**Frame kit for a 5 inch FPV racing quadcopter**

**Who and why**
- Club racers break frames often. They want a cheap, bare frame for the motors, boards, cameras and battery they already own.

**Must fit**
- Four motors on a 220 mm diagonal, with M3 holes on 16 to 19 mm circles and 127 mm propellers
- Boards 36 mm square, M3 on a 30.5 mm square, stacked up to 18 mm high
- Flight camera 28 mm wide, 26 high, 16 deep; M2 pivot holes at the middle of its sides, M2 lock holes 9 mm above them
- SMA antenna socket; 20 mm battery strap

**Targets**
- Frame with screws: 140 g at most
- Height: 75 mm at most, at any setting, for the usual carry case
- Propeller tips at least 10 mm apart, and clear of the frame
- Flight camera adjustable from 20 to 40 degrees above level
- A 120 g action camera on top, adjustable from 40 to 50 degrees above level and held there
- A broken arm changed at the track in ten minutes with hex keys, boards left in place

**Loads and use**
- 13 N thrust per motor
- 180 g battery on top; turns at ten times gravity
- Finished craft up to 600 g; a nose-first stop at fifty times its weight must not bend the frame
- Landings on concrete and wet grass

**Business**
- 1,000 kits a year, in batches
- Making cost under 30 euros per kit, screws included
- Made by a small sheet-and-plate cutting shop. No mould or die may cost more than 300 euros, and one person assembles.

## Design

## What the loads come to

- **Thrust:** 13 N up at each motor, 110 mm from the middle.
- **Turns:** at ten times gravity, the battery presses with 18 N and the action camera with 12 N.
- **Nose hit:** 0.6 kg × 9.81 × 50 = 294 N. Two cage sides share it, so I take 150 N each.

## Where the propellers can go

A square with a 220 mm diagonal has sides of 155.6 mm. The disc would then pass less than 0.5 mm from a cage 28.2 mm wide, which is what the flight camera needs. I use a rectangle 140 mm long and 170 mm wide, with arms at 50.5 degrees to the body's axis. The tips are 140 − 127 = 13 mm apart fore and aft.

## The main choices

| Question | Options | Choice and reason |
|---|---|---|
| Arms | One X-shaped plate, or four loose arms | Loose arms: a break in the X scraps the whole plate and means lifting the boards |
| Sheet | Carbon-epoxy, or phenolic laminate | Phenolic: carbon bends about an eighth as much, but costs several times more. The price aim decides |
| Camera cage | Moulded pod, or cut metal sides | Metal sides: a pod's mould breaks the 300 euro limit |
| Action camera | Fixed wedge, or hinged roof | Hinged roof: a wedge gives one angle |

## Arms that slide out

Each arm lies between a 2 mm main plate above and a 2 mm brace plate below, on two M3 screws driven from below into press nuts. The inner screws stand on the boards' 30.5 mm square, so they carry the stack too. With its two screws out and the others slackened, an arm slides out sideways while three screws still hold the boards. One shape serves all four corners, because every second arm is turned over.

The arm is 13 mm wide and 4 mm thick. At the outer screw hole, 66.5 mm from the motor, the stress is 13 × 66.5 / (9.8 × 4² / 6) = 33 MPa, against about 100 MPa for the laminate. Beyond the plates' edge, 60 mm of arm bends 13 × 60³ / (3 × 7,000 × 69) = 1.9 mm. A 3 mm arm would bend 4.6 mm.

The hoops' feet also stand on the sandwich. A nose block of arm sheet fills the gap there, so their screws clamp solid material.

## A nose shaped for the hit

Two aluminium hoops, 5 mm thick, surround the camera near its two sides. Their thickness leaves 1 mm beside an M3 thread cut into an edge. Laminate would split there.

Each hoop is a C, open under the roof. Its lower jaw is 3.7 mm deep, and the hit acts 24.9 mm above it. Alone, the jaw would see 150 × 24.9 / (5 × 3.7² / 6) = 327 MPa, above the 276 MPa yield of 6061-T6. A 2 mm side plate, screwed on at three points, therefore closes the C into a ring. A cross spacer ties the two hoops together low down.

The camera hangs between the side plates. Its corners swing at √(13² + 8²) = 15.3 mm, and the nearest hoop edge is 16.5 mm from its pivot. It therefore clears the hoops at every angle.

## A roof that tilts and stays put

Two brackets turn on pivot screws, and a clamp screw runs in a curved slot in each. The slots allow 35 to 60 degrees.

- **Needed:** with the camera's centre about 32 mm from the pivot, 12 N × 0.032 m = 0.38 N·m.
- **Available:** an M3 screw at 0.5 N·m pulls about 0.5 / (0.2 × 0.003) = 830 N. At a friction of 0.15 on one face, two clamp screws hold 2 × 0.15 × 830 × 0.0255 = 6.3 N·m.

The height limit keeps the roof short. The brackets reach 29 mm from the pivot, so the top is at 64 mm at full tilt. A 45 mm roof would stand at 77 mm.

## Boards below, battery above

The bay is 25.5 mm high. The boards stand on the press nuts' 1.5 mm flanges, so 25.5 − 1.5 − 18 = 6 mm is free above the tallest stack. In a turn the deck sags up to 2.3 mm under a spread load, and 1.6 × 2.3 = 3.7 mm with the 18 N at mid-span. A strap up to 2 mm thick runs below it, so 6 − 3.7 − 2 = 0.3 mm is left. A 21.5 mm bay would be 1.7 mm too low even without the strap. The deck rests on fingers of the hoops in front and on a tail plate behind, so no separate posts are needed. Its narrowest section has 13.6 mm of solid width. With 18 N at mid-span the stress there is 9 × 42 / (13.6 × 2² / 6) = 42 MPa.

Motor wires run along the arms. Video gear sits in the rear bay, tied through small slots. The battery lead can leave through the tail plate's notches, and the antenna socket has a 6.5 mm hole in the deck.

## Pieces, and what cutting asks of them

At 1,000 kits a year, flat pieces nested on sheet need no form tooling. Only the pads need a die, still to be priced against the 300 euro limit. One person's assembly time is also to be worked out. Inside corners are rounded for small cutters.

| Piece | Count | Material | Process |
|---|---|---|---|
| Arm, nose block | 4, 1 | Phenolic laminate, 4 mm | Routed |
| Main plate, brace plate, deck, roof plate | 1 each | Phenolic laminate, 2 mm | Routed |
| Side plate | 2 | Phenolic laminate, 2 mm | Routed |
| Hoop | 2 | 6061-T6, 5 mm | Routed, tapped in a jig, anodised |
| Roof bracket | 2 | 6061-T6, 4 mm | Routed, tapped in a jig, anodised |
| Tail plate | 1 | 6061-T6, 5 mm | Routed, tapped in a jig, anodised |
| Cross spacer | 1 | 6061-T6, 6 mm bar | Turned, tapped, anodised |
| Landing pad | 4 | Self-adhesive EVA foam, 10 mm | Steel-rule die |

Bought parts are eight M3 press nuts, M3 button screws in four lengths and four M2 cap screws.

## Building it, and getting back in

1. Press the nuts into the main plate. Add the rear arms, nose block and brace plate, with their screws only snug.
2. Build the first hoop with its side plate and bracket, then the spacer, then the second side.
3. Screw on the roof plate with both brackets at their lower stops. The play in its holes takes up the cage's width.
4. Slide in the front arms and tighten the sandwich.
5. Fit the tail plate, deck and pads.

The front arms come late because they bar a straight driver from the spacer screws. For the same reason, a side plate comes off only after its front arm. The flight camera is wider than the gap between the hoops, so it too goes in or out with a side plate off. That is the price of a low, compact nose.

## Check against the brief

| Target | Verdict |
|---|---|
| Motor, board, camera, antenna and strap fits | Met: motor slots for 16 to 19 mm circles, 28.2 mm for the camera, 33.5 mm strap slots, with a strap up to 2 mm thick. For a full-height stack in a turn, see the battery's row |
| 140 g | Met by the design mass of 128 g; first kit to be weighed |
| 75 mm high | Met: 64 mm at full tilt |
| Tips 10 mm apart, clear of the frame | Tips met: 13 mm apart. Clearance from the frame isn't shown: in plan, the disc passes the clamp screw heads by only 2 mm, and the bent arm's tilt and its screws' play, still to be worked out, take from that. If too little is left, the arms must spread wider, for which the tips have 3 mm to spare |
| Flight camera, 20 to 40 degrees | Met: the lock slots allow 45 below level to 120 above, and the corners clear the hoops by 1.2 mm |
| Action camera, 40 to 50 degrees, held | Met: 35 to 60 degrees, 6.3 N·m against 0.38 |
| Arm change in ten minutes | Two screws out, boards stay; time to be tested |
| 13 N thrust | Arm met for a steady pull: 33 MPa, about doubled at the hole's edge, against 100; fatigue there and the plates round its clamp to be tested |
| Battery in a turn | Strength not shown: 42 MPa against about 100 leaves out the rise at the windows' corners, to be worked out. Nor is clearance over a full-height stack: 0.3 mm is left under the sagging deck and its strap, with the 18 N at mid-span, and a sheet a tenth softer uses that up. The deck must be stiffer or the bay deeper, and the clearance is to be tested |
| Nose hit | Not shown: alone, the jaw would yield, at 327 MPa against 276. How much the side plates take off the jaws must be worked out before release, or the jaws deepened; then to be tested |
| Concrete and wet grass | Foam pads and anodised metal serve this; pad adhesion and damp laminate edges to be tested |
| 30 euros | Not costed; quotes are needed before release. Phenolic sheet, one arm shape and the absence of moulds serve it |

The main weakness is arm stiffness. With a 35 g motor, an arm bending 1.9 mm under 13 N vibrates near 70 Hz, so flight-controller tuning must be tested. This stays open: if tuning can't cope, the arms must be thicker or of carbon, and the buyer asked about the mass or price.

design.py (build123d, millimetres) builds the pieces and their assembly, and ends with product, the parts list, where each made piece names the folder of its shop programs. Its other words: bodies: what moves as one, the first standing still; joins: how the copies of a body hold; joints: a tree, each at 0 in the pose drawn; after: joints that move first; holds_by: the pair that keeps a setting, or hand, or load; stops: copies that meet at the end of a range; order: each copy with the way it comes from, and how far; show: about six seconds of the product at work; carries: the load of its use; yearly: how many are made in a year; spec: the ratings, loads, sizes and flows of such a product; tools: tool points with their payload.

FILE: design.py
"""The nose points to -x. The kit is sold bare: motors, boards, camera and battery are the buyer's."""
import math

from build123d import *


def polar(radius, angle):
    return radius * math.cos(math.radians(angle)), radius * math.sin(math.radians(angle))


def turned(corners, angle, shift=0):
    """Corners (x, y, ...) moved along x by shift, then turned about the origin."""
    c, s = polar(1, angle)
    return [((x + shift) * c - y * s, (x + shift) * s + y * c, *rest) for x, y, *rest in corners]


def both_sides(half):
    """A row of corners (x, y, radius), closed by its mirror image in the x axis."""
    return [*half, *((x, -y, r) for x, y, r in reversed(half))]


def both_ends(half):
    """A row of corners (x, y, radius), continued by its mirror image in the y axis."""
    return [*half, *((-x, y, r) for x, y, r in reversed(half))]


# Outlines are rows of corners: (x, y, radius).

# Stock, used at its own thickness and bought to within 0.1
PLATE_T = 2
ARM_T = 4
HOOP_T = 5
BRACKET_T = 4
TAIL_T = 5
EDGE_BREAK = 0.3  # on both faces of the aluminium pieces
INSIDE_R = 1.3  # their tightest inside corners

# Screw holes
M3, M3_PITCH, M3_CLEAR, M3_SINK = 3, 0.5, 3.2, 3.5
M2, M2_PITCH, M2_CLEAR, M2_SINK = 2, 0.4, 2.4, 2.4
M3_TAP_DEPTH, M3_DRILL_DEPTH = 7, 8  # blind holes
NUT_SEAT = 4.2  # for a knurled M3 press nut; its middle stays 4.4 or more from any edge
NUT_D, NUT_H = 6, 1.5
NUT_SHANK, NUT_LEAD_IN = 1.8, 0.3
TIE_HOLE, TIE_HOLE_Y, TIE_SLOT_W = 2.7, 11.2, 2.2

# Levels above the floor
PAD_H = 10
ARM_Z = PAD_H
BRACE_Z = ARM_Z - PLATE_T
MAIN_Z = ARM_Z + ARM_T
BAY_Z = MAIN_Z + PLATE_T
BAY_H = 25.5  # a full stack, the loaded deck's sag and the strap; puts the deck's seat level with the hoops' horns
DECK_Z = BAY_Z + BAY_H

# Arms
WHEELBASE = 220
REACH = WHEELBASE / 2
ARM_ANGLE = 50.5  # from the body's axis
ARM_W = 13
STACK = 30.5  # the standard square of flight controllers
STACK_SCREW_L = 14  # leaves 4.5 above its nut, for the boards' standoffs, or for one board and a nut
ARM_SCREW_L = 10  # the shortest stock length that fills its nut; it ends 0.5 proud
OUTER_SCREW_R = 43.5
MOTOR_HOLE = 6.5
MOTOR_PITCHES = (16, 19)  # M3 pattern of 22xx and 23xx motors
MOTOR_PAD = [(-13.7, -ARM_W / 2, 3), (-10, -10.6, 6), (9.3, -10.6, 7), (12.8, -6.3, 3), (15.6, -5, 1.5), (15.2, -1.3, 2), (11, 2.8, 4.5),
             (15.2, 8.5, 1.2), (12.5, 11.8, 1.5), (6.3, 9.1, 4.5), (0, 14.7, 4.8), (-6.8, 9.3, 4), (-11, 10.1, 1.5), (-13.7, ARM_W / 2, 3)]
SEAM = 0.15  # from each root to the centre lines
ROOT_WINDOW = [(3.3, 3.3, 1.5), (13, 3.3, 1.5), (13, 9, 1.5), (9.5, 16.5, 1.5), (3.3, 16.5, 1.5)]
PAD_L, PAD_W, PAD_R, PAD_AT = 28, ARM_W, 6, 79

# The sandwich that holds the arms
WAIST_Y, WAIST_R = 21.5, 10
ARMPIT_R = 5
FLARE_X, FLARE_TIP_X = 24.6, 29.2
ROOT_END_X, ROOT_END_R = 21, 3
BLOCK_GAP = 0.3  # round the nose block, so that a front arm comes out past it
SIDE_WINDOW = [(0, 2.8, 1), (10.3, 16.3, 1), (-10.3, 16.3, 1)]
END_WINDOW_APEX = 4.5
FRONT_WINDOW, REAR_WINDOW = (14.5, 10), (19, 12)  # their outer corners, which keep a web of 3 to the nut seats

# Main plate
NOSE_X, MAIN_W = -34, 29.4
TAIL_X, REAR_X = 63, 66  # the tail screws; the end of main plate and deck
MAIN_TRUSS_X, MAIN_HOLE_X = 39, 34
MAIN_SLOT_X, MAIN_SLOT_L = (49, 56), 5
TAIL_WINDOW_X, TAIL_WINDOW = 57.3, (6, 16)

# X truss of the deck and the main plate, about its middle
TRUSS_END = [(3, 0, 1), (13.2, -8.6, 0.8), (13.2, 8.6, 0.8)]
TRUSS_SIDE = [(0, 2, 1), (7.8, 8.4, 0.8), (-7.8, 8.4, 0.8)]

# Deck
DECK_W, DECK_WAIST_W, DECK_TAIL_W = 40, 34, 28.4
DECK_FRONT_X = -26
DECK_EDGE = [(REAR_X, DECK_TAIL_W / 2, 2.6), (59, DECK_TAIL_W / 2, 5), (45.5, DECK_W / 2, 5), (32.5, DECK_W / 2, 4), (27.5, DECK_WAIST_W / 2, 4),
             (-7, DECK_WAIST_W / 2, 4), (-11.5, DECK_W / 2, 6), (-21.5, DECK_W / 2, 7), (DECK_FRONT_X, 14.5, 7)]
DECK_SCREW_X = -22.3
DECK_TRUSS_X = (-1, 33.5)
DECK_HOLE_X = 35
DECK_SLOT_W = 2.5
STRAP_SLOTS = [(12, 14.3, 33.5), (41, 14.8, 19.5)]  # x, y, length
LEAD_HOLE_X, LEAD_HOLE = -20.8, 6
LEAD_SLOT_AT, LEAD_SLOT_L = (-20.2, 7), 7
ANTENNA_AT, ANTENNA_HOLE = (55, 6.3), 6.5  # SMA bulkhead socket
ANTENNA_SLOTS_AT, ANTENNA_SLOT_PITCH, ANTENNA_SLOT_L = (54.7, -4.6), (6.4, 6), 5.2

# Cage, across the body
CAMERA_BAY = 28.2  # for a 28 mm FPV camera
HOOP_Y = CAMERA_BAY / 2 - HOOP_T / 2
SIDE_Y = CAMERA_BAY / 2 + PLATE_T / 2
BRACKET_Y = CAMERA_BAY / 2 + PLATE_T + BRACKET_T / 2
CAGE_Y = BRACKET_Y + BRACKET_T / 2
SPACER_D, SPACER_L = 6, CAMERA_BAY - 2 * HOOP_T
SPACER_KNURL_L = 14  # a grip against its screws' torque; cut on the lathe and drawn plain
SPACER_HOLE = 3.4  # in hoop and side plate, with play for the last screw of each side

# Cage, from the side; the origin is the roof's pivot
PIVOT_X, PIVOT_Z = -30.5, 38
ROOF_ANGLE, ROOF_TRAVEL = 35, 25
CLAMP_R = 25.5
CLAMP_AT = polar(CLAMP_R, 180 - ROOF_ANGLE)
SPACER_AT = (-8, -26.5)
FOOT_LEVEL, SEAT_LEVEL = BAY_Z - PIVOT_Z, DECK_Z - PIVOT_Z
FOOT_SCREW_X = (-31, -25)  # from the frame's middle
CROWN = (-20.7, 19.1, 3.5)  # over the clamp screw, on hoop and side plate
EYE_BACK, EYE_TOP = -21.8, 3.8  # along and above the roof's line

# Hoop
CHIN_LEVEL, CHIN_BAND = -30.7, 3.7
CHIN_END = NOSE_X - PIVOT_X - INSIDE_R
HEEL_X, THROAT_X = 8.5, 4.5
FINGER_T, FINGER_END = 5, 12  # carries the deck
HOOP_NOSE = [CROWN, (-48.5, 3.5, 19), (-31.2, CHIN_LEVEL, 18.7), (CHIN_END, CHIN_LEVEL, 3.5)]
HOOP_FOOT = [(CHIN_END, FOOT_LEVEL, INSIDE_R), (HEEL_X, FOOT_LEVEL, 0.5), (HEEL_X, -13.5, 2)]
HOOP_FINGER = [(THROAT_X, -10, 3), (THROAT_X, SEAT_LEVEL - FINGER_T, 2), (FINGER_END, SEAT_LEVEL - FINGER_T, 1.5), (FINGER_END, SEAT_LEVEL, 0.5)]
HOOP_HORN = [(-4.7, SEAT_LEVEL, 3)]  # over the pivot; the roof plate passes just above
# The camera's case, 26 to 28 high and 16 deep, is wider than the gap between the hoops and tilts inside their windows.
# From 15 to 45 degrees its corners are free to a radius of 18 behind its pivot, and 17.3 in front.
HOOP_POST = [(-0.1, -7.6, 12), (-8, -21, 4), (-14, CHIN_LEVEL + CHIN_BAND, 5)]
HOOP_INSIDE = [*HOOP_POST, (-29.3, CHIN_LEVEL + CHIN_BAND, 15), (-44, 2.3, 13.5)]
HOOP_EYE = turned([(EYE_BACK, -0.4, 3.5), (EYE_BACK, EYE_TOP, 3)], -ROOF_ANGLE)

# Side plate
SIDE_BOTTOM, SIDE_HEEL_X, EAR = -31.7, -4.3, 3.2
SIDE_FRONT = [CROWN, (-32.9, 10.3, 3), (-24.2, SIDE_BOTTOM, 7), (-14, SIDE_BOTTOM, 30)]
SIDE_REAR = [(SIDE_HEEL_X, -30.6, 3.5), (SIDE_HEEL_X, -22.9, 3.5), (-10.2, -22.6, 1.5), (-4.5, -0.8, 1.5)]
SIDE_EAR = turned([(EAR, -EAR, 3), (EAR, EAR, 3), (-1.4, EAR, 3), (-5.5, 0, 3)], -ROOF_ANGLE)  # round the pivot
SIDE_EYE = turned([(EYE_BACK, 0, 1.5), (EYE_BACK, EYE_TOP, 2.2)], -ROOF_ANGLE)
CAMERA_AT = (-19.5, -8)
CAMERA_HOLE = M2_CLEAR  # the camera's own screws
LOCK_SLOT_R, LOCK_SLOT_FROM, LOCK_SLOT_SPAN = 9, -30, 165
SHORT_SLOTS_AT, SHORT_SLOT_L, SHORT_SLOT_ANGLE = [(-20, -14), (-22, -17.5)], 6, -33

# Roof and brackets; x runs along the roof from the pivot, y stands square to it
BAR_TOP, BAR_BOTTOM = 2, -3
LUG_TOP = BAR_TOP + PLATE_T
LEG_W, LEG_FILLET, LUG_R = 7, 3.5, 3.6
ROOF_FRONT, ROOF_REAR = -20.8, -3.6
BAR_FRONT, SEAT_FRONT, SEAT_REAR = -CLAMP_R - LEG_W / 2, ROOF_FRONT - INSIDE_R, ROOF_REAR + INSIDE_R
BRACKET_EYE = [(-2.6, BAR_BOTTOM, 4), (-0.9, -LUG_R, LUG_R), (LUG_R, -LUG_R, LUG_R), (LUG_R, LUG_TOP, LUG_R)]  # round the pivot
BRACKET_BAR = [*BRACKET_EYE, (SEAT_REAR, LUG_TOP, 0.5), (SEAT_REAR, BAR_TOP, INSIDE_R), (SEAT_FRONT, BAR_TOP, INSIDE_R),
               (SEAT_FRONT, LUG_TOP, 0.5), (BAR_FRONT, LUG_TOP, LEG_W / 2), (BAR_FRONT, 0, 0), (-CLAMP_R, BAR_BOTTOM, 0)]
ROOF_SCREW_X = (-6.3, -18.5)
ROOF_THREAD_L = BAR_TOP - BAR_BOTTOM + 1  # through the bar and the leg's blend
TONGUE_Y = HOOP_Y - HOOP_T / 2 - 0.4  # swings between the hoops
ROOF_EDGE = [(-2, TONGUE_Y - 2, 2), (ROOF_REAR, TONGUE_Y, 2), (ROOF_REAR, CAGE_Y, 1),
             (ROOF_FRONT, CAGE_Y, 1), (ROOF_FRONT, TONGUE_Y, 1.5), (-27, TONGUE_Y, 0.8), (-24.3, TONGUE_Y - 2.5, 2)]
ROOF_WINDOW_X = -12.2
ROOF_END_WINDOW = [(4.3, 0, 0.8), (8.4, -5.8, 0.8), (8.4, 5.8, 0.8)]
ROOF_SIDE_WINDOW = [(0, 5.6, 0.8), (5.8, 13.5, 0.8), (-5.8, 13.5, 0.8)]

# Tail plate
TAIL_W = 28
TAIL_NOTCH_W, TAIL_NOTCH_R, TAIL_BRIDGE = 14, 2.5, 3.5  # a notch above and below, for leads


def outline(corners):
    """A face from corners (x, y, radius)."""
    with BuildSketch() as sketch:
        with BuildLine():
            FilletPolyline([c[:2] for c in corners], radius=[c[2] for c in corners], close=True)
        make_face()
    face = sketch.face()
    return face if face.normal_at().Z > 0 else -face


def flank(side, x=None, y=None):
    """Where an edge of the rear right arm, or of its lobe, reaches that x or y. side 1 is toward the waist."""
    (x0, y0), (c, s) = polar(side * ARM_W / 2, ARM_ANGLE + 90), polar(1, ARM_ANGLE)
    run = (x - x0) / c if y is None else (y - y0) / s
    return x0 + run * c, y0 + run * s


def lobe():
    """From the tip of one lobe to the waist."""
    tip = [(ARM_W / 2, side * ARM_W / 2, ARM_W / 2 - 0.1) for side in (-1, 1)]
    return [*turned(tip, ARM_ANGLE, OUTER_SCREW_R), (*flank(1, y=WAIST_Y), WAIST_R)]


def flare():
    """From the end of an arm's root, round the horn that fills the armpit, to the arm's flank."""
    y = MAIN_W / 2 + BLOCK_GAP
    return [(ROOT_END_X, y, ROOT_END_R), (FLARE_TIP_X, y, 0.8), (*flank(-1, x=FLARE_X), ARMPIT_R)]


def armpit():
    return (*flank(-1, y=MAIN_W / 2), ARMPIT_R)


def nose():
    """From the front lobe to the front edge of the sandwich."""
    x, y, r = armpit()
    return [(-x, y, r), (NOSE_X, y, 1.5)]


def four(x, y):
    return [(x, y), (-x, y), (-x, -y), (x, -y)]


def two(xs, y):
    return [(x, side * y) for x in xs for side in (-1, 1)]


INNER_SCREWS = four(STACK / 2, STACK / 2)
OUTER_SCREWS = four(*polar(OUTER_SCREW_R, ARM_ANGLE))
FOOT_SCREWS = two(FOOT_SCREW_X, HOOP_Y)
TAIL_SCREWS = two([TAIL_X], HOOP_Y)
DECK_SCREWS = two([DECK_SCREW_X, TAIL_X], HOOP_Y)
ROOF_SCREWS = two(ROOF_SCREW_X, BRACKET_Y)


def truss(x, end=TRUSS_END, side=TRUSS_SIDE):
    """Four triangles that leave an X."""
    return [Pos(x, 0) * outline(turned(window, angle)) for window in (end, side) for angle in (0, 180)]


def centre_windows():
    def end(x, y):
        return [(END_WINDOW_APEX, 0, 1), (x, -y, 1.5), (x, y, 1.5)]

    return [outline(c) for c in (SIDE_WINDOW, turned(SIDE_WINDOW, 180), end(*REAR_WINDOW), turned(end(*FRONT_WINDOW), 180))]


def rims(part):
    """The outer edges of a flat piece's two faces."""
    faces = part.faces().sort_by(Axis.Z)
    return [*faces[0].outer_wire().edges(), *faces[-1].outer_wire().edges()]


def tapped(size, sink, depth, drill_depth=None):
    """What a countersunk, tapped hole takes away, down from z = 0; blind if it has a drill depth."""
    r, lead = size / 2, (sink - size) / 2
    points = [(0, 0), (sink / 2, 0), (r, -lead), (r, -depth)]
    if drill_depth:
        core = r - M3_PITCH / 2
        points += [(core, -depth), (core, -drill_depth), (0, -drill_depth - core * math.tan(math.radians(20)))]
    else:
        points += [(0, -depth)]
    with BuildPart() as hole:
        with BuildSketch(Plane.XZ):
            Polygon(*points, align=None)
        revolve(axis=Axis.Z)
    return hole.part


def on_edge(x, y, way):
    """A place on a flat piece's edge, facing along +y or -y."""
    return Location((x, y, 0), (-90 * way, 0, 0))


def make_arm():
    root = [(*flank(1, y=WAIST_Y), WAIST_R), (SEAM, WAIST_Y, 0.8), (SEAM, SEAM, 1), (ROOT_END_X, SEAM, 0.8), *flare()]
    with BuildPart() as arm:
        with BuildSketch():
            add(outline([*turned(MOTOR_PAD, 0, REACH), *turned(root, -ARM_ANGLE)]))
            add(outline(turned(ROOT_WINDOW, -ARM_ANGLE)), mode=Mode.SUBTRACT)
            with Locations((REACH, 0)):
                with PolarLocations(sum(MOTOR_PITCHES) / 4, 4, start_angle=45):
                    SlotCenterToCenter((MOTOR_PITCHES[1] - MOTOR_PITCHES[0]) / 2, M3_CLEAR, mode=Mode.SUBTRACT)
        extrude(amount=ARM_T / 2, both=True)
        with Locations((REACH, 0)):
            Hole(MOTOR_HOLE / 2)
        with Locations(*turned([INNER_SCREWS[0], OUTER_SCREWS[0]], -ARM_ANGLE)):
            Hole(M3_CLEAR / 2)
    return arm.part


def make_nose_block():
    """Fills the sandwich between the front arms, so that the hoops' foot screws clamp solid plate."""
    with BuildPart() as block:
        with BuildSketch():
            add(outline(both_sides([nose()[-1], (-ROOT_END_X - BLOCK_GAP, MAIN_W / 2, ROOT_END_R)])))
        extrude(amount=ARM_T)
        with Locations(*FOOT_SCREWS):
            Hole(M3_CLEAR / 2)
    return block.part


def make_main_plate():
    with BuildPart() as plate:
        with BuildSketch():
            add(outline(both_sides([(REAR_X, MAIN_W / 2, 2.5), armpit(), *both_ends(lobe()), *nose()])))
            add([*centre_windows(), *truss(MAIN_TRUSS_X)], mode=Mode.SUBTRACT)
            with Locations((TAIL_WINDOW_X, 0)):
                RectangleRounded(*TAIL_WINDOW, 1, mode=Mode.SUBTRACT)
            with Locations(*two(MAIN_SLOT_X, HOOP_Y)):
                SlotOverall(MAIN_SLOT_L, TIE_SLOT_W, mode=Mode.SUBTRACT)
        extrude(amount=PLATE_T)
        with Locations(*INNER_SCREWS, *OUTER_SCREWS):
            Hole(NUT_SEAT / 2)
        with Locations(*FOOT_SCREWS, *TAIL_SCREWS):
            Hole(M3_CLEAR / 2)
        with Locations(*two([MAIN_HOLE_X], TIE_HOLE_Y)):
            Hole(TIE_HOLE / 2)
    return plate.part


def make_brace_plate():
    with BuildPart() as plate:
        with BuildSketch():
            add(outline(both_sides([*flare(), *both_ends(lobe()), *nose()])))
            add(centre_windows(), mode=Mode.SUBTRACT)
        extrude(amount=PLATE_T)
        with Locations(*INNER_SCREWS, *OUTER_SCREWS, *FOOT_SCREWS):
            Hole(M3_CLEAR / 2)
    return plate.part


def make_deck():
    with BuildPart() as deck:
        with BuildSketch():
            add(outline(both_sides(DECK_EDGE)))
            for x in DECK_TRUSS_X:
                add(truss(x), mode=Mode.SUBTRACT)
            for x, y, length in STRAP_SLOTS:
                with Locations(*two([x], y)):
                    SlotOverall(length, DECK_SLOT_W, mode=Mode.SUBTRACT)
            with Locations(*two(LEAD_SLOT_AT[:1], LEAD_SLOT_AT[1])):
                SlotOverall(LEAD_SLOT_L, DECK_SLOT_W, mode=Mode.SUBTRACT)
            with Locations(ANTENNA_SLOTS_AT):
                with GridLocations(*ANTENNA_SLOT_PITCH, 2, 2):
                    SlotOverall(ANTENNA_SLOT_L, DECK_SLOT_W, mode=Mode.SUBTRACT)
        extrude(amount=PLATE_T)
        with Locations(*DECK_SCREWS):
            Hole(M3_CLEAR / 2)
        with Locations(*two([DECK_HOLE_X], TIE_HOLE_Y)):
            Hole(TIE_HOLE / 2)
        with Locations((LEAD_HOLE_X, 0)):
            Hole(LEAD_HOLE / 2)
        with Locations(ANTENNA_AT):
            Hole(ANTENNA_HOLE / 2)
    return deck.part


def make_hoop():
    with BuildPart() as hoop:
        extrude(outline([*HOOP_NOSE, *HOOP_FOOT, *HOOP_FINGER, *HOOP_HORN, *HOOP_INSIDE, *HOOP_EYE]), amount=HOOP_T / 2, both=True)
        chamfer(rims(hoop.part), EDGE_BREAK)
        with Locations(SPACER_AT):
            Hole(SPACER_HOLE / 2)
        for way in (0, 180):
            with Locations(*(Pos(*at) * Rot(way, 0, 0) * Pos(0, 0, HOOP_T / 2) for at in ((0, 0), CLAMP_AT))):
                add(tapped(M3, M3_SINK, HOOP_T / 2), mode=Mode.SUBTRACT)
        with Locations(*(on_edge(x - PIVOT_X, FOOT_LEVEL, -1) for x in FOOT_SCREW_X)):
            add(tapped(M3, M3_SINK, M3_TAP_DEPTH, M3_DRILL_DEPTH), mode=Mode.SUBTRACT)
        with Locations(on_edge(DECK_SCREW_X - PIVOT_X, SEAT_LEVEL, 1)):
            add(tapped(M3, M3_SINK, FINGER_T + 1), mode=Mode.SUBTRACT)
    return hoop.part


def make_side_plate():
    with BuildPart() as plate:
        with BuildSketch():
            add(outline([*SIDE_FRONT, *SIDE_REAR, *SIDE_EAR, *SIDE_EYE]))
            with BuildLine(mode=Mode.PRIVATE):
                lock = CenterArc(CAMERA_AT, LOCK_SLOT_R, LOCK_SLOT_FROM, LOCK_SLOT_SPAN)
            SlotArc(lock, CAMERA_HOLE, mode=Mode.SUBTRACT)
            with Locations(*SHORT_SLOTS_AT):
                SlotOverall(SHORT_SLOT_L, TIE_SLOT_W, rotation=SHORT_SLOT_ANGLE, mode=Mode.SUBTRACT)
        extrude(amount=PLATE_T / 2, both=True)
        with Locations((0, 0), CLAMP_AT):
            Hole(M3_CLEAR / 2)
        with Locations(SPACER_AT):
            Hole(SPACER_HOLE / 2)
        with Locations(CAMERA_AT):
            Hole(CAMERA_HOLE / 2)
    return plate.part


def make_roof_bracket():
    with BuildPart() as bracket:
        with BuildSketch() as side:
            add(outline(BRACKET_BAR))
            with BuildLine(mode=Mode.PRIVATE):
                swing = CenterArc((0, 0), CLAMP_R, 180, ROOF_TRAVEL)
            SlotArc(swing, LEG_W)
            fillet(side.vertices().sort_by_distance((LEG_W / 2 - CLAMP_R, BAR_BOTTOM))[0], LEG_FILLET)
            SlotArc(swing, M3_CLEAR, mode=Mode.SUBTRACT)
        extrude(amount=BRACKET_T / 2, both=True)
        chamfer(bracket.edges().group_by(Axis.Z)[0] + bracket.edges().group_by(Axis.Z)[-1], EDGE_BREAK)
        Hole(M3_CLEAR / 2)
        with Locations(*(on_edge(x, BAR_TOP, 1) for x in ROOF_SCREW_X)):
            add(tapped(M2, M2_SINK, ROOF_THREAD_L), mode=Mode.SUBTRACT)
    return bracket.part


def make_roof_plate():
    with BuildPart() as roof:
        with BuildSketch():
            add(outline(both_sides(ROOF_EDGE)))
            add(truss(ROOF_WINDOW_X, ROOF_END_WINDOW, ROOF_SIDE_WINDOW), mode=Mode.SUBTRACT)
        extrude(amount=PLATE_T)
        with Locations(*ROOF_SCREWS):
            Hole(M2_CLEAR / 2)
    return roof.part


def make_tail_plate():
    quarter = [(TAIL_W / 2, BAY_H / 2, 0.5), (TAIL_NOTCH_W / 2, BAY_H / 2, 1), (TAIL_NOTCH_W / 2, TAIL_BRIDGE / 2, TAIL_NOTCH_R)]
    with BuildPart() as plate:
        extrude(outline(both_sides(both_ends(quarter))), amount=TAIL_T / 2, both=True)
        chamfer(rims(plate.part), EDGE_BREAK)
        with Locations(*(on_edge(x, way * BAY_H / 2, way) for x in (-HOOP_Y, HOOP_Y) for way in (-1, 1))):
            add(tapped(M3, M3_SINK, M3_TAP_DEPTH, M3_DRILL_DEPTH), mode=Mode.SUBTRACT)
    return plate.part


def make_cross_spacer():
    with BuildPart() as spacer:
        Cylinder(SPACER_D / 2, SPACER_L)
        chamfer(spacer.edges().filter_by(GeomType.CIRCLE), EDGE_BREAK)
        Hole((M3 - M3_PITCH) / 2)
        with Locations(*(Rot(way, 0, 0) * Pos(0, 0, SPACER_L / 2) for way in (0, 180))):
            add(tapped(M3, M3_SINK, M3_TAP_DEPTH), mode=Mode.SUBTRACT)
    return spacer.part


def make_landing_pad():
    with BuildPart() as pad:
        with BuildSketch():
            RectangleRounded(PAD_L, PAD_W, PAD_R)
        extrude(amount=PAD_H)
    return pad.part


def make_button_screw(length):
    """ISO 7380 M3."""
    head_d, head_h, rim, crown_d, key, socket, tip = 5.7, 1.65, 0.25, 2.6, 2, 1.1, 0.35
    with BuildPart() as screw:
        with BuildSketch(Plane.XZ):
            with BuildLine():
                Polyline((crown_d / 2, head_h), (0, head_h), (0, -length), (M3 / 2 - tip, -length), (M3 / 2, tip - length), (M3 / 2, 0), (head_d / 2, 0), (head_d / 2, rim))
                RadiusArc((head_d / 2, rim), (crown_d / 2, head_h), -3)
            make_face()
        revolve(axis=Axis.Z)
        with BuildSketch(Plane.XY.offset(head_h)):
            RegularPolygon(key / 2, 6, major_radius=False)
        extrude(amount=-socket, mode=Mode.SUBTRACT)
    return screw.part


def make_cap_screw(length):
    """ISO 4762 M2, with a knurled head."""
    head_d, head_h, key, socket = 3.8, 2, 1.5, 1.1
    flutes, flute_depth = 18, 0.12
    with BuildPart() as screw:
        Cylinder(head_d / 2, head_h, align=(Align.CENTER, Align.CENTER, Align.MIN))
        Cylinder(M2 / 2, length, align=(Align.CENTER, Align.CENTER, Align.MAX))
        ends = screw.edges().filter_by(GeomType.CIRCLE).sort_by(Axis.Z)
        chamfer([ends[0], ends[-1]], 0.2)
        with BuildSketch(Plane.XY.offset(head_h)):
            with PolarLocations(head_d / 2, flutes, start_angle=180 / flutes):
                RegularPolygon(flute_depth, 4)
        extrude(amount=-0.8 * head_h, mode=Mode.SUBTRACT)
        with BuildSketch(Plane.XY.offset(head_h)):
            RegularPolygon(key / 2, 6, major_radius=False)
        extrude(amount=-socket, mode=Mode.SUBTRACT)
    return screw.part


def make_press_nut():
    """M3 broaching nut for laminate. The screw pulls its flange onto the plate."""
    shank_d, mouth = NUT_SEAT + 0.08, 3.8  # a straight knurl of 4.5 that cuts its own grooves, drawn plain
    with BuildPart() as nut:
        Cylinder(NUT_D / 2, NUT_H, align=(Align.CENTER, Align.CENTER, Align.MIN))
        chamfer(nut.edges().sort_by(Axis.Z)[-1], 0.2)
        Cylinder(shank_d / 2, NUT_SHANK, align=(Align.CENTER, Align.CENTER, Align.MAX))
        chamfer(nut.edges().sort_by(Axis.Z)[0], NUT_LEAD_IN)
        with Locations((0, 0, NUT_H)):
            CounterSinkHole(M3 / 2, mouth / 2, counter_sink_angle=90)
    return nut.part


def in_cage(y, at=(0, 0)):
    """A place in the cage's side view, at that y; z points to -y."""
    return Location((PIVOT_X + at[0], y, PIVOT_Z + at[1]), (90, 0, 0))


def from_side(side, y, at=(0, 0)):
    """A screw that goes in from that side of the cage."""
    return Location((PIVOT_X + at[0], side * y, PIVOT_Z + at[1]), (-90 * side, 0, 0))


def from_below(at, z):
    return Location((*at, z), (180, 0, 0))


SIDES = (-1, 1)
ARM_TURNS = [Rot(0, 0, 0), Rot(0, 180, 0), Rot(0, 0, 180), Rot(180, 0, 0)]  # one shape; every second arm lies on its back
PAD_ANGLES = [ARM_ANGLE, 180 - ARM_ANGLE, 180 + ARM_ANGLE, -ARM_ANGLE]
ROOF = Location((PIVOT_X, 0, PIVOT_Z), (0, ROOF_ANGLE, 0))

if __name__ == "__main__":
    arm, hoop, side_plate, bracket, pad = make_arm(), make_hoop(), make_side_plate(), make_roof_bracket(), make_landing_pad()
    m3x6, m3x10, m3x12, m3x14 = (make_button_screw(length) for length in (6, 10, 12, 14))
    stack_screw, arm_screw = make_button_screw(STACK_SCREW_L), make_button_screw(ARM_SCREW_L)
    m2x6, nut = make_cap_screw(6), make_press_nut()
    assembly = Compound(children=[
        Pos(0, 0, MAIN_Z) * make_main_plate(),  # Main plate-1
        *[Pos(*at, BAY_Z) * nut for at in INNER_SCREWS + OUTER_SCREWS],  # Press nut
        *[Pos(0, 0, ARM_Z + ARM_T / 2) * turn * Rot(0, 0, ARM_ANGLE) * arm for turn in ARM_TURNS],  # Arm
        Pos(0, 0, ARM_Z) * make_nose_block(),  # Nose block-1
        Pos(0, 0, BRACE_Z) * make_brace_plate(),  # Brace plate-1
        *[from_below(at, BRACE_Z) * stack_screw for at in INNER_SCREWS],  # Stack screw
        *[from_below(at, BRACE_Z) * arm_screw for at in OUTER_SCREWS],  # Arm screw
        *[in_cage(side * HOOP_Y) * hoop for side in SIDES],  # Hoop
        in_cage(0, SPACER_AT) * make_cross_spacer(),  # Cross spacer-1
        *[in_cage(side * SIDE_Y) * side_plate for side in SIDES],  # Side plate
        *[from_side(side, SIDE_Y + PLATE_T / 2, SPACER_AT) * m3x12 for side in SIDES],  # Spacer screw
        *[in_cage(side * BRACKET_Y) * Rot(0, 0, -ROOF_ANGLE) * bracket for side in SIDES],  # Roof bracket
        ROOF * Pos(0, 0, BAR_TOP) * make_roof_plate(),  # Roof plate-1
        *[ROOF * Pos(*at, LUG_TOP) * m2x6 for at in ROOF_SCREWS],  # Roof screw
        *[from_side(side, CAGE_Y) * m3x10 for side in SIDES],  # Pivot screw
        *[from_side(side, CAGE_Y, CLAMP_AT) * m3x10 for side in SIDES],  # Clamp screw
        *[from_below(at, BRACE_Z) * m3x14 for at in FOOT_SCREWS],  # Foot screw
        Pos(TAIL_X, 0, BAY_Z + BAY_H / 2) * Rot(0, 0, 90) * Rot(90, 0, 0) * make_tail_plate(),  # Tail plate-1
        *[from_below(at, MAIN_Z) * m3x6 for at in TAIL_SCREWS],  # Tail screw
        Pos(0, 0, DECK_Z) * make_deck(),  # Deck-1
        *[Pos(*at, DECK_Z + PLATE_T) * m3x6 for at in DECK_SCREWS],  # Deck screw
        *[Rot(0, 0, angle) * Pos(PAD_AT, 0, 0) * pad for angle in PAD_ANGLES],  # Landing pad
    ])


def copies(name, count):
    return [f"{name}-{k + 1}" for k in range(count)]


def carbon(folder):
    return {"folder": folder, "material": "phenolic laminate", "finish": "#38383c plastic"}


def anodised(folder):
    return {"folder": folder, "material": "aluminium 6061-T6", "finish": "#b5302a anodised aluminium"}


def black(name):
    return {"bought": name, "finish": "blackened steel"}


def cage_screw(name, side, at=(0, 0)):
    """The joint of a screw that squeezes a roof bracket against its side plate."""
    return {"name": name, "type": "screw", "on": "frame", "moves": f"{name} screw", "at": list(from_side(side, CAGE_Y, at).position), "axis": [0, side, 0],
            "pitch": M3_PITCH, "range": [0, CAGE_SCREW_TURNS * 360], "comes_out": True}


def put(names, way, travel=25):
    return {"put": names, "from": list(way), "travel": travel}


def arm_screws(*arms):
    return [f"{name}-{k}" for name in ("Stack screw", "Arm screw") for k in arms]


def cage_side(k, way):
    """Side plate and bracket, clocked to their hoop by the pivot and clamp screws."""
    return [put([f"{name}-{k}"], way) for name in ("Side plate", "Roof bracket", "Pivot screw", "Clamp screw")]


UP, DOWN, LEFT, RIGHT = (0, 0, 1), (0, 0, -1), (0, -1, 0), (0, 1, 0)
OFF_ROOF = (polar(1, ROOF_ANGLE)[1], 0, polar(1, ROOF_ANGLE)[0])
ROOF_MIDDLE = list((ROOF * Pos(ROOF_WINDOW_X, 0, LUG_TOP)).position)
CAGE_SCREW_TURNS = 8  # until a pivot or clamp screw leaves its hoop
SLACK = {"left clamp": 180, "right clamp": 180, "left pivot": 180, "right pivot": 180}
TIGHT = dict.fromkeys(SLACK, 0)
THRUST = 13  # newtons, a 2306 motor on four cells
KNOCK, KNOCK_AT = 150, (-72.8, 34)  # newtons on each hoop's nose: a 600 g craft stopped at fifty times its weight

product = {
    "name": "220 mm FPV racing quadcopter frame",
    "yearly": 1000,
    "pieces": {
        "Main plate": carbon("main_plate"),
        "Arm": carbon("arm"),
        "Nose block": carbon("nose_block"),
        "Brace plate": carbon("brace_plate"),
        "Deck": carbon("deck"),
        "Side plate": carbon("side_plate"),
        "Roof plate": carbon("roof_plate"),
        "Hoop": anodised("hoop"),
        "Roof bracket": anodised("roof_bracket"),
        "Tail plate": anodised("tail_plate"),
        "Cross spacer": anodised("cross_spacer"),
        "Landing pad": {"folder": "landing_pad", "material": "foam", "finish": "#c4383c plastic"},  # EVA, self-adhesive
        "Press nut": {"bought": "knurled press nut M3 for 2 mm laminate", "material": "steel", "finish": "zinc steel", "grams": 0.45,
                      "threads": [{"male": False, "d": M3, "pitch": M3_PITCH, "from": [0, 0, NUT_H], "to": [0, 0, -NUT_SHANK]}]},
        # Pivot and clamp screws have a nylon locking patch, and the others take medium thread locker; neither is drawn
        "Stack screw": black(f"ISO7380 M3x{STACK_SCREW_L}"),
        "Arm screw": black(f"ISO7380 M3x{ARM_SCREW_L}"),
        "Spacer screw": black("ISO7380 M3x12"),
        "Pivot screw": black("ISO7380 M3x10"),
        "Clamp screw": black("ISO7380 M3x10"),
        "Foot screw": black("ISO7380 M3x14"),
        "Tail screw": black("ISO7380 M3x6"),
        "Deck screw": black("ISO7380 M3x6"),
        "Roof screw": black("ISO4762 M2x6"),
    },
    "bodies": {
        "frame": ["Main plate-1"],
        "roof": ["Roof plate-1", *copies("Roof bracket", 2), *copies("Roof screw", 4)],
        "left clamp screw": ["Clamp screw-1"],
        "right clamp screw": ["Clamp screw-2"],
        "left pivot screw": ["Pivot screw-1"],
        "right pivot screw": ["Pivot screw-2"],
    },
    "joins": [*([nut, "Main plate-1", "press"] for nut in copies("Press nut", 8)),
              *([pad, arm, "glue"] for pad, arm in zip(copies("Landing pad", 4), copies("Arm", 4)))],  # the pads' own adhesive film
    "joints": [
        cage_screw("left clamp", -1, CLAMP_AT), cage_screw("right clamp", 1, CLAMP_AT), cage_screw("left pivot", -1), cage_screw("right pivot", 1),
        {"name": "roof tilt", "type": "hinge", "on": "frame", "moves": "roof", "at": [PIVOT_X, 0, PIVOT_Z], "axis": [0, 1, 0], "range": [0, ROOF_TRAVEL],
         "after": SLACK, "holds_by": ["Clamp screw-1", "Roof bracket-1"]},  # all four screws hold it; one pair is named
    ],
    "stops": [{"joint": "roof tilt", "at": end, "between": ["Roof bracket-1", "Clamp screw-1"]} for end in (0, ROOF_TRAVEL)],  # both brackets meet their screws; one pair is named
    "tools": [{"on": "Roof plate-1", "at": ROOF_MIDDLE, "payload_kg": 0.12}],
    "carries": [{"on": ["Deck-1"], "newtons": 18}, {"on": ["Roof plate-1"], "newtons": 12}],  # a 180 g battery and a 120 g action camera, in a turn at ten times their weight
    "order": [
        {"put": ["Main plate-1"]},
        put(copies("Press nut", 8), UP),
        put(["Arm-1"], DOWN), put(["Arm-4"], DOWN),
        put(["Nose block-1"], DOWN),
        put(["Brace plate-1"], DOWN),
        put(arm_screws(1, 4), DOWN),
        # The cage is built on the main plate, which sets each hoop by its foot; the second hoop is pushed up to the spacer.
        put(["Hoop-1"], UP, 40), put(["Foot screw-1", "Foot screw-3"], DOWN), *cage_side(1, LEFT),
        put(["Cross spacer-1"], RIGHT), put(["Spacer screw-1"], LEFT),
        put(["Hoop-2"], RIGHT, 10), put(["Foot screw-2", "Foot screw-4"], DOWN), *cage_side(2, RIGHT),
        put(["Spacer screw-2"], RIGHT),
        # The brackets stand clamped at their lower stops, and the play of the roof plate's holes takes up the cage's width.
        put(["Roof plate-1"], OFF_ROOF),
        put(copies("Roof screw", 4), OFF_ROOF),
        # The front arms would bar the driver from the spacer screws. They slide in last, while the sandwich's screws are only snug; then all twelve are tightened.
        put(["Arm-2"], RIGHT, 45), put(["Arm-3"], LEFT, 45),
        put(arm_screws(2, 3), DOWN),
        put(["Tail plate-1"], UP),
        put(copies("Tail screw", 2), DOWN),
        put(["Deck-1"], UP, 30),
        put(copies("Deck screw", 4), UP),
        put(copies("Landing pad", 4), DOWN),
    ],
    "show": [
        {"move": SLACK, "seconds": 0.8},
        {"move": {"roof tilt": ROOF_TRAVEL}, "seconds": 1.3},
        {"move": TIGHT, "seconds": 0.8},
        {"move": SLACK, "seconds": 0.8},
        {"move": {"roof tilt": 0}, "seconds": 1.3},
        {"move": TIGHT, "seconds": 0.8},
    ],
    "spec": {
        "grams": 128,
        "mates": [["Main plate-1", f"holes {STACK}"]],
        "loads": [*({"on": arm, "newtons": THRUST, "way": list(UP), "at": [*polar(REACH, angle), MAIN_Z]} for arm, angle in zip(copies("Arm", 4), PAD_ANGLES)),
                  *({"on": hoop, "newtons": KNOCK, "way": [1, 0, 0], "at": [KNOCK_AT[0], side * HOOP_Y, KNOCK_AT[1]]} for hoop, side in zip(copies("Hoop", 2), SIDES))],
    },
}
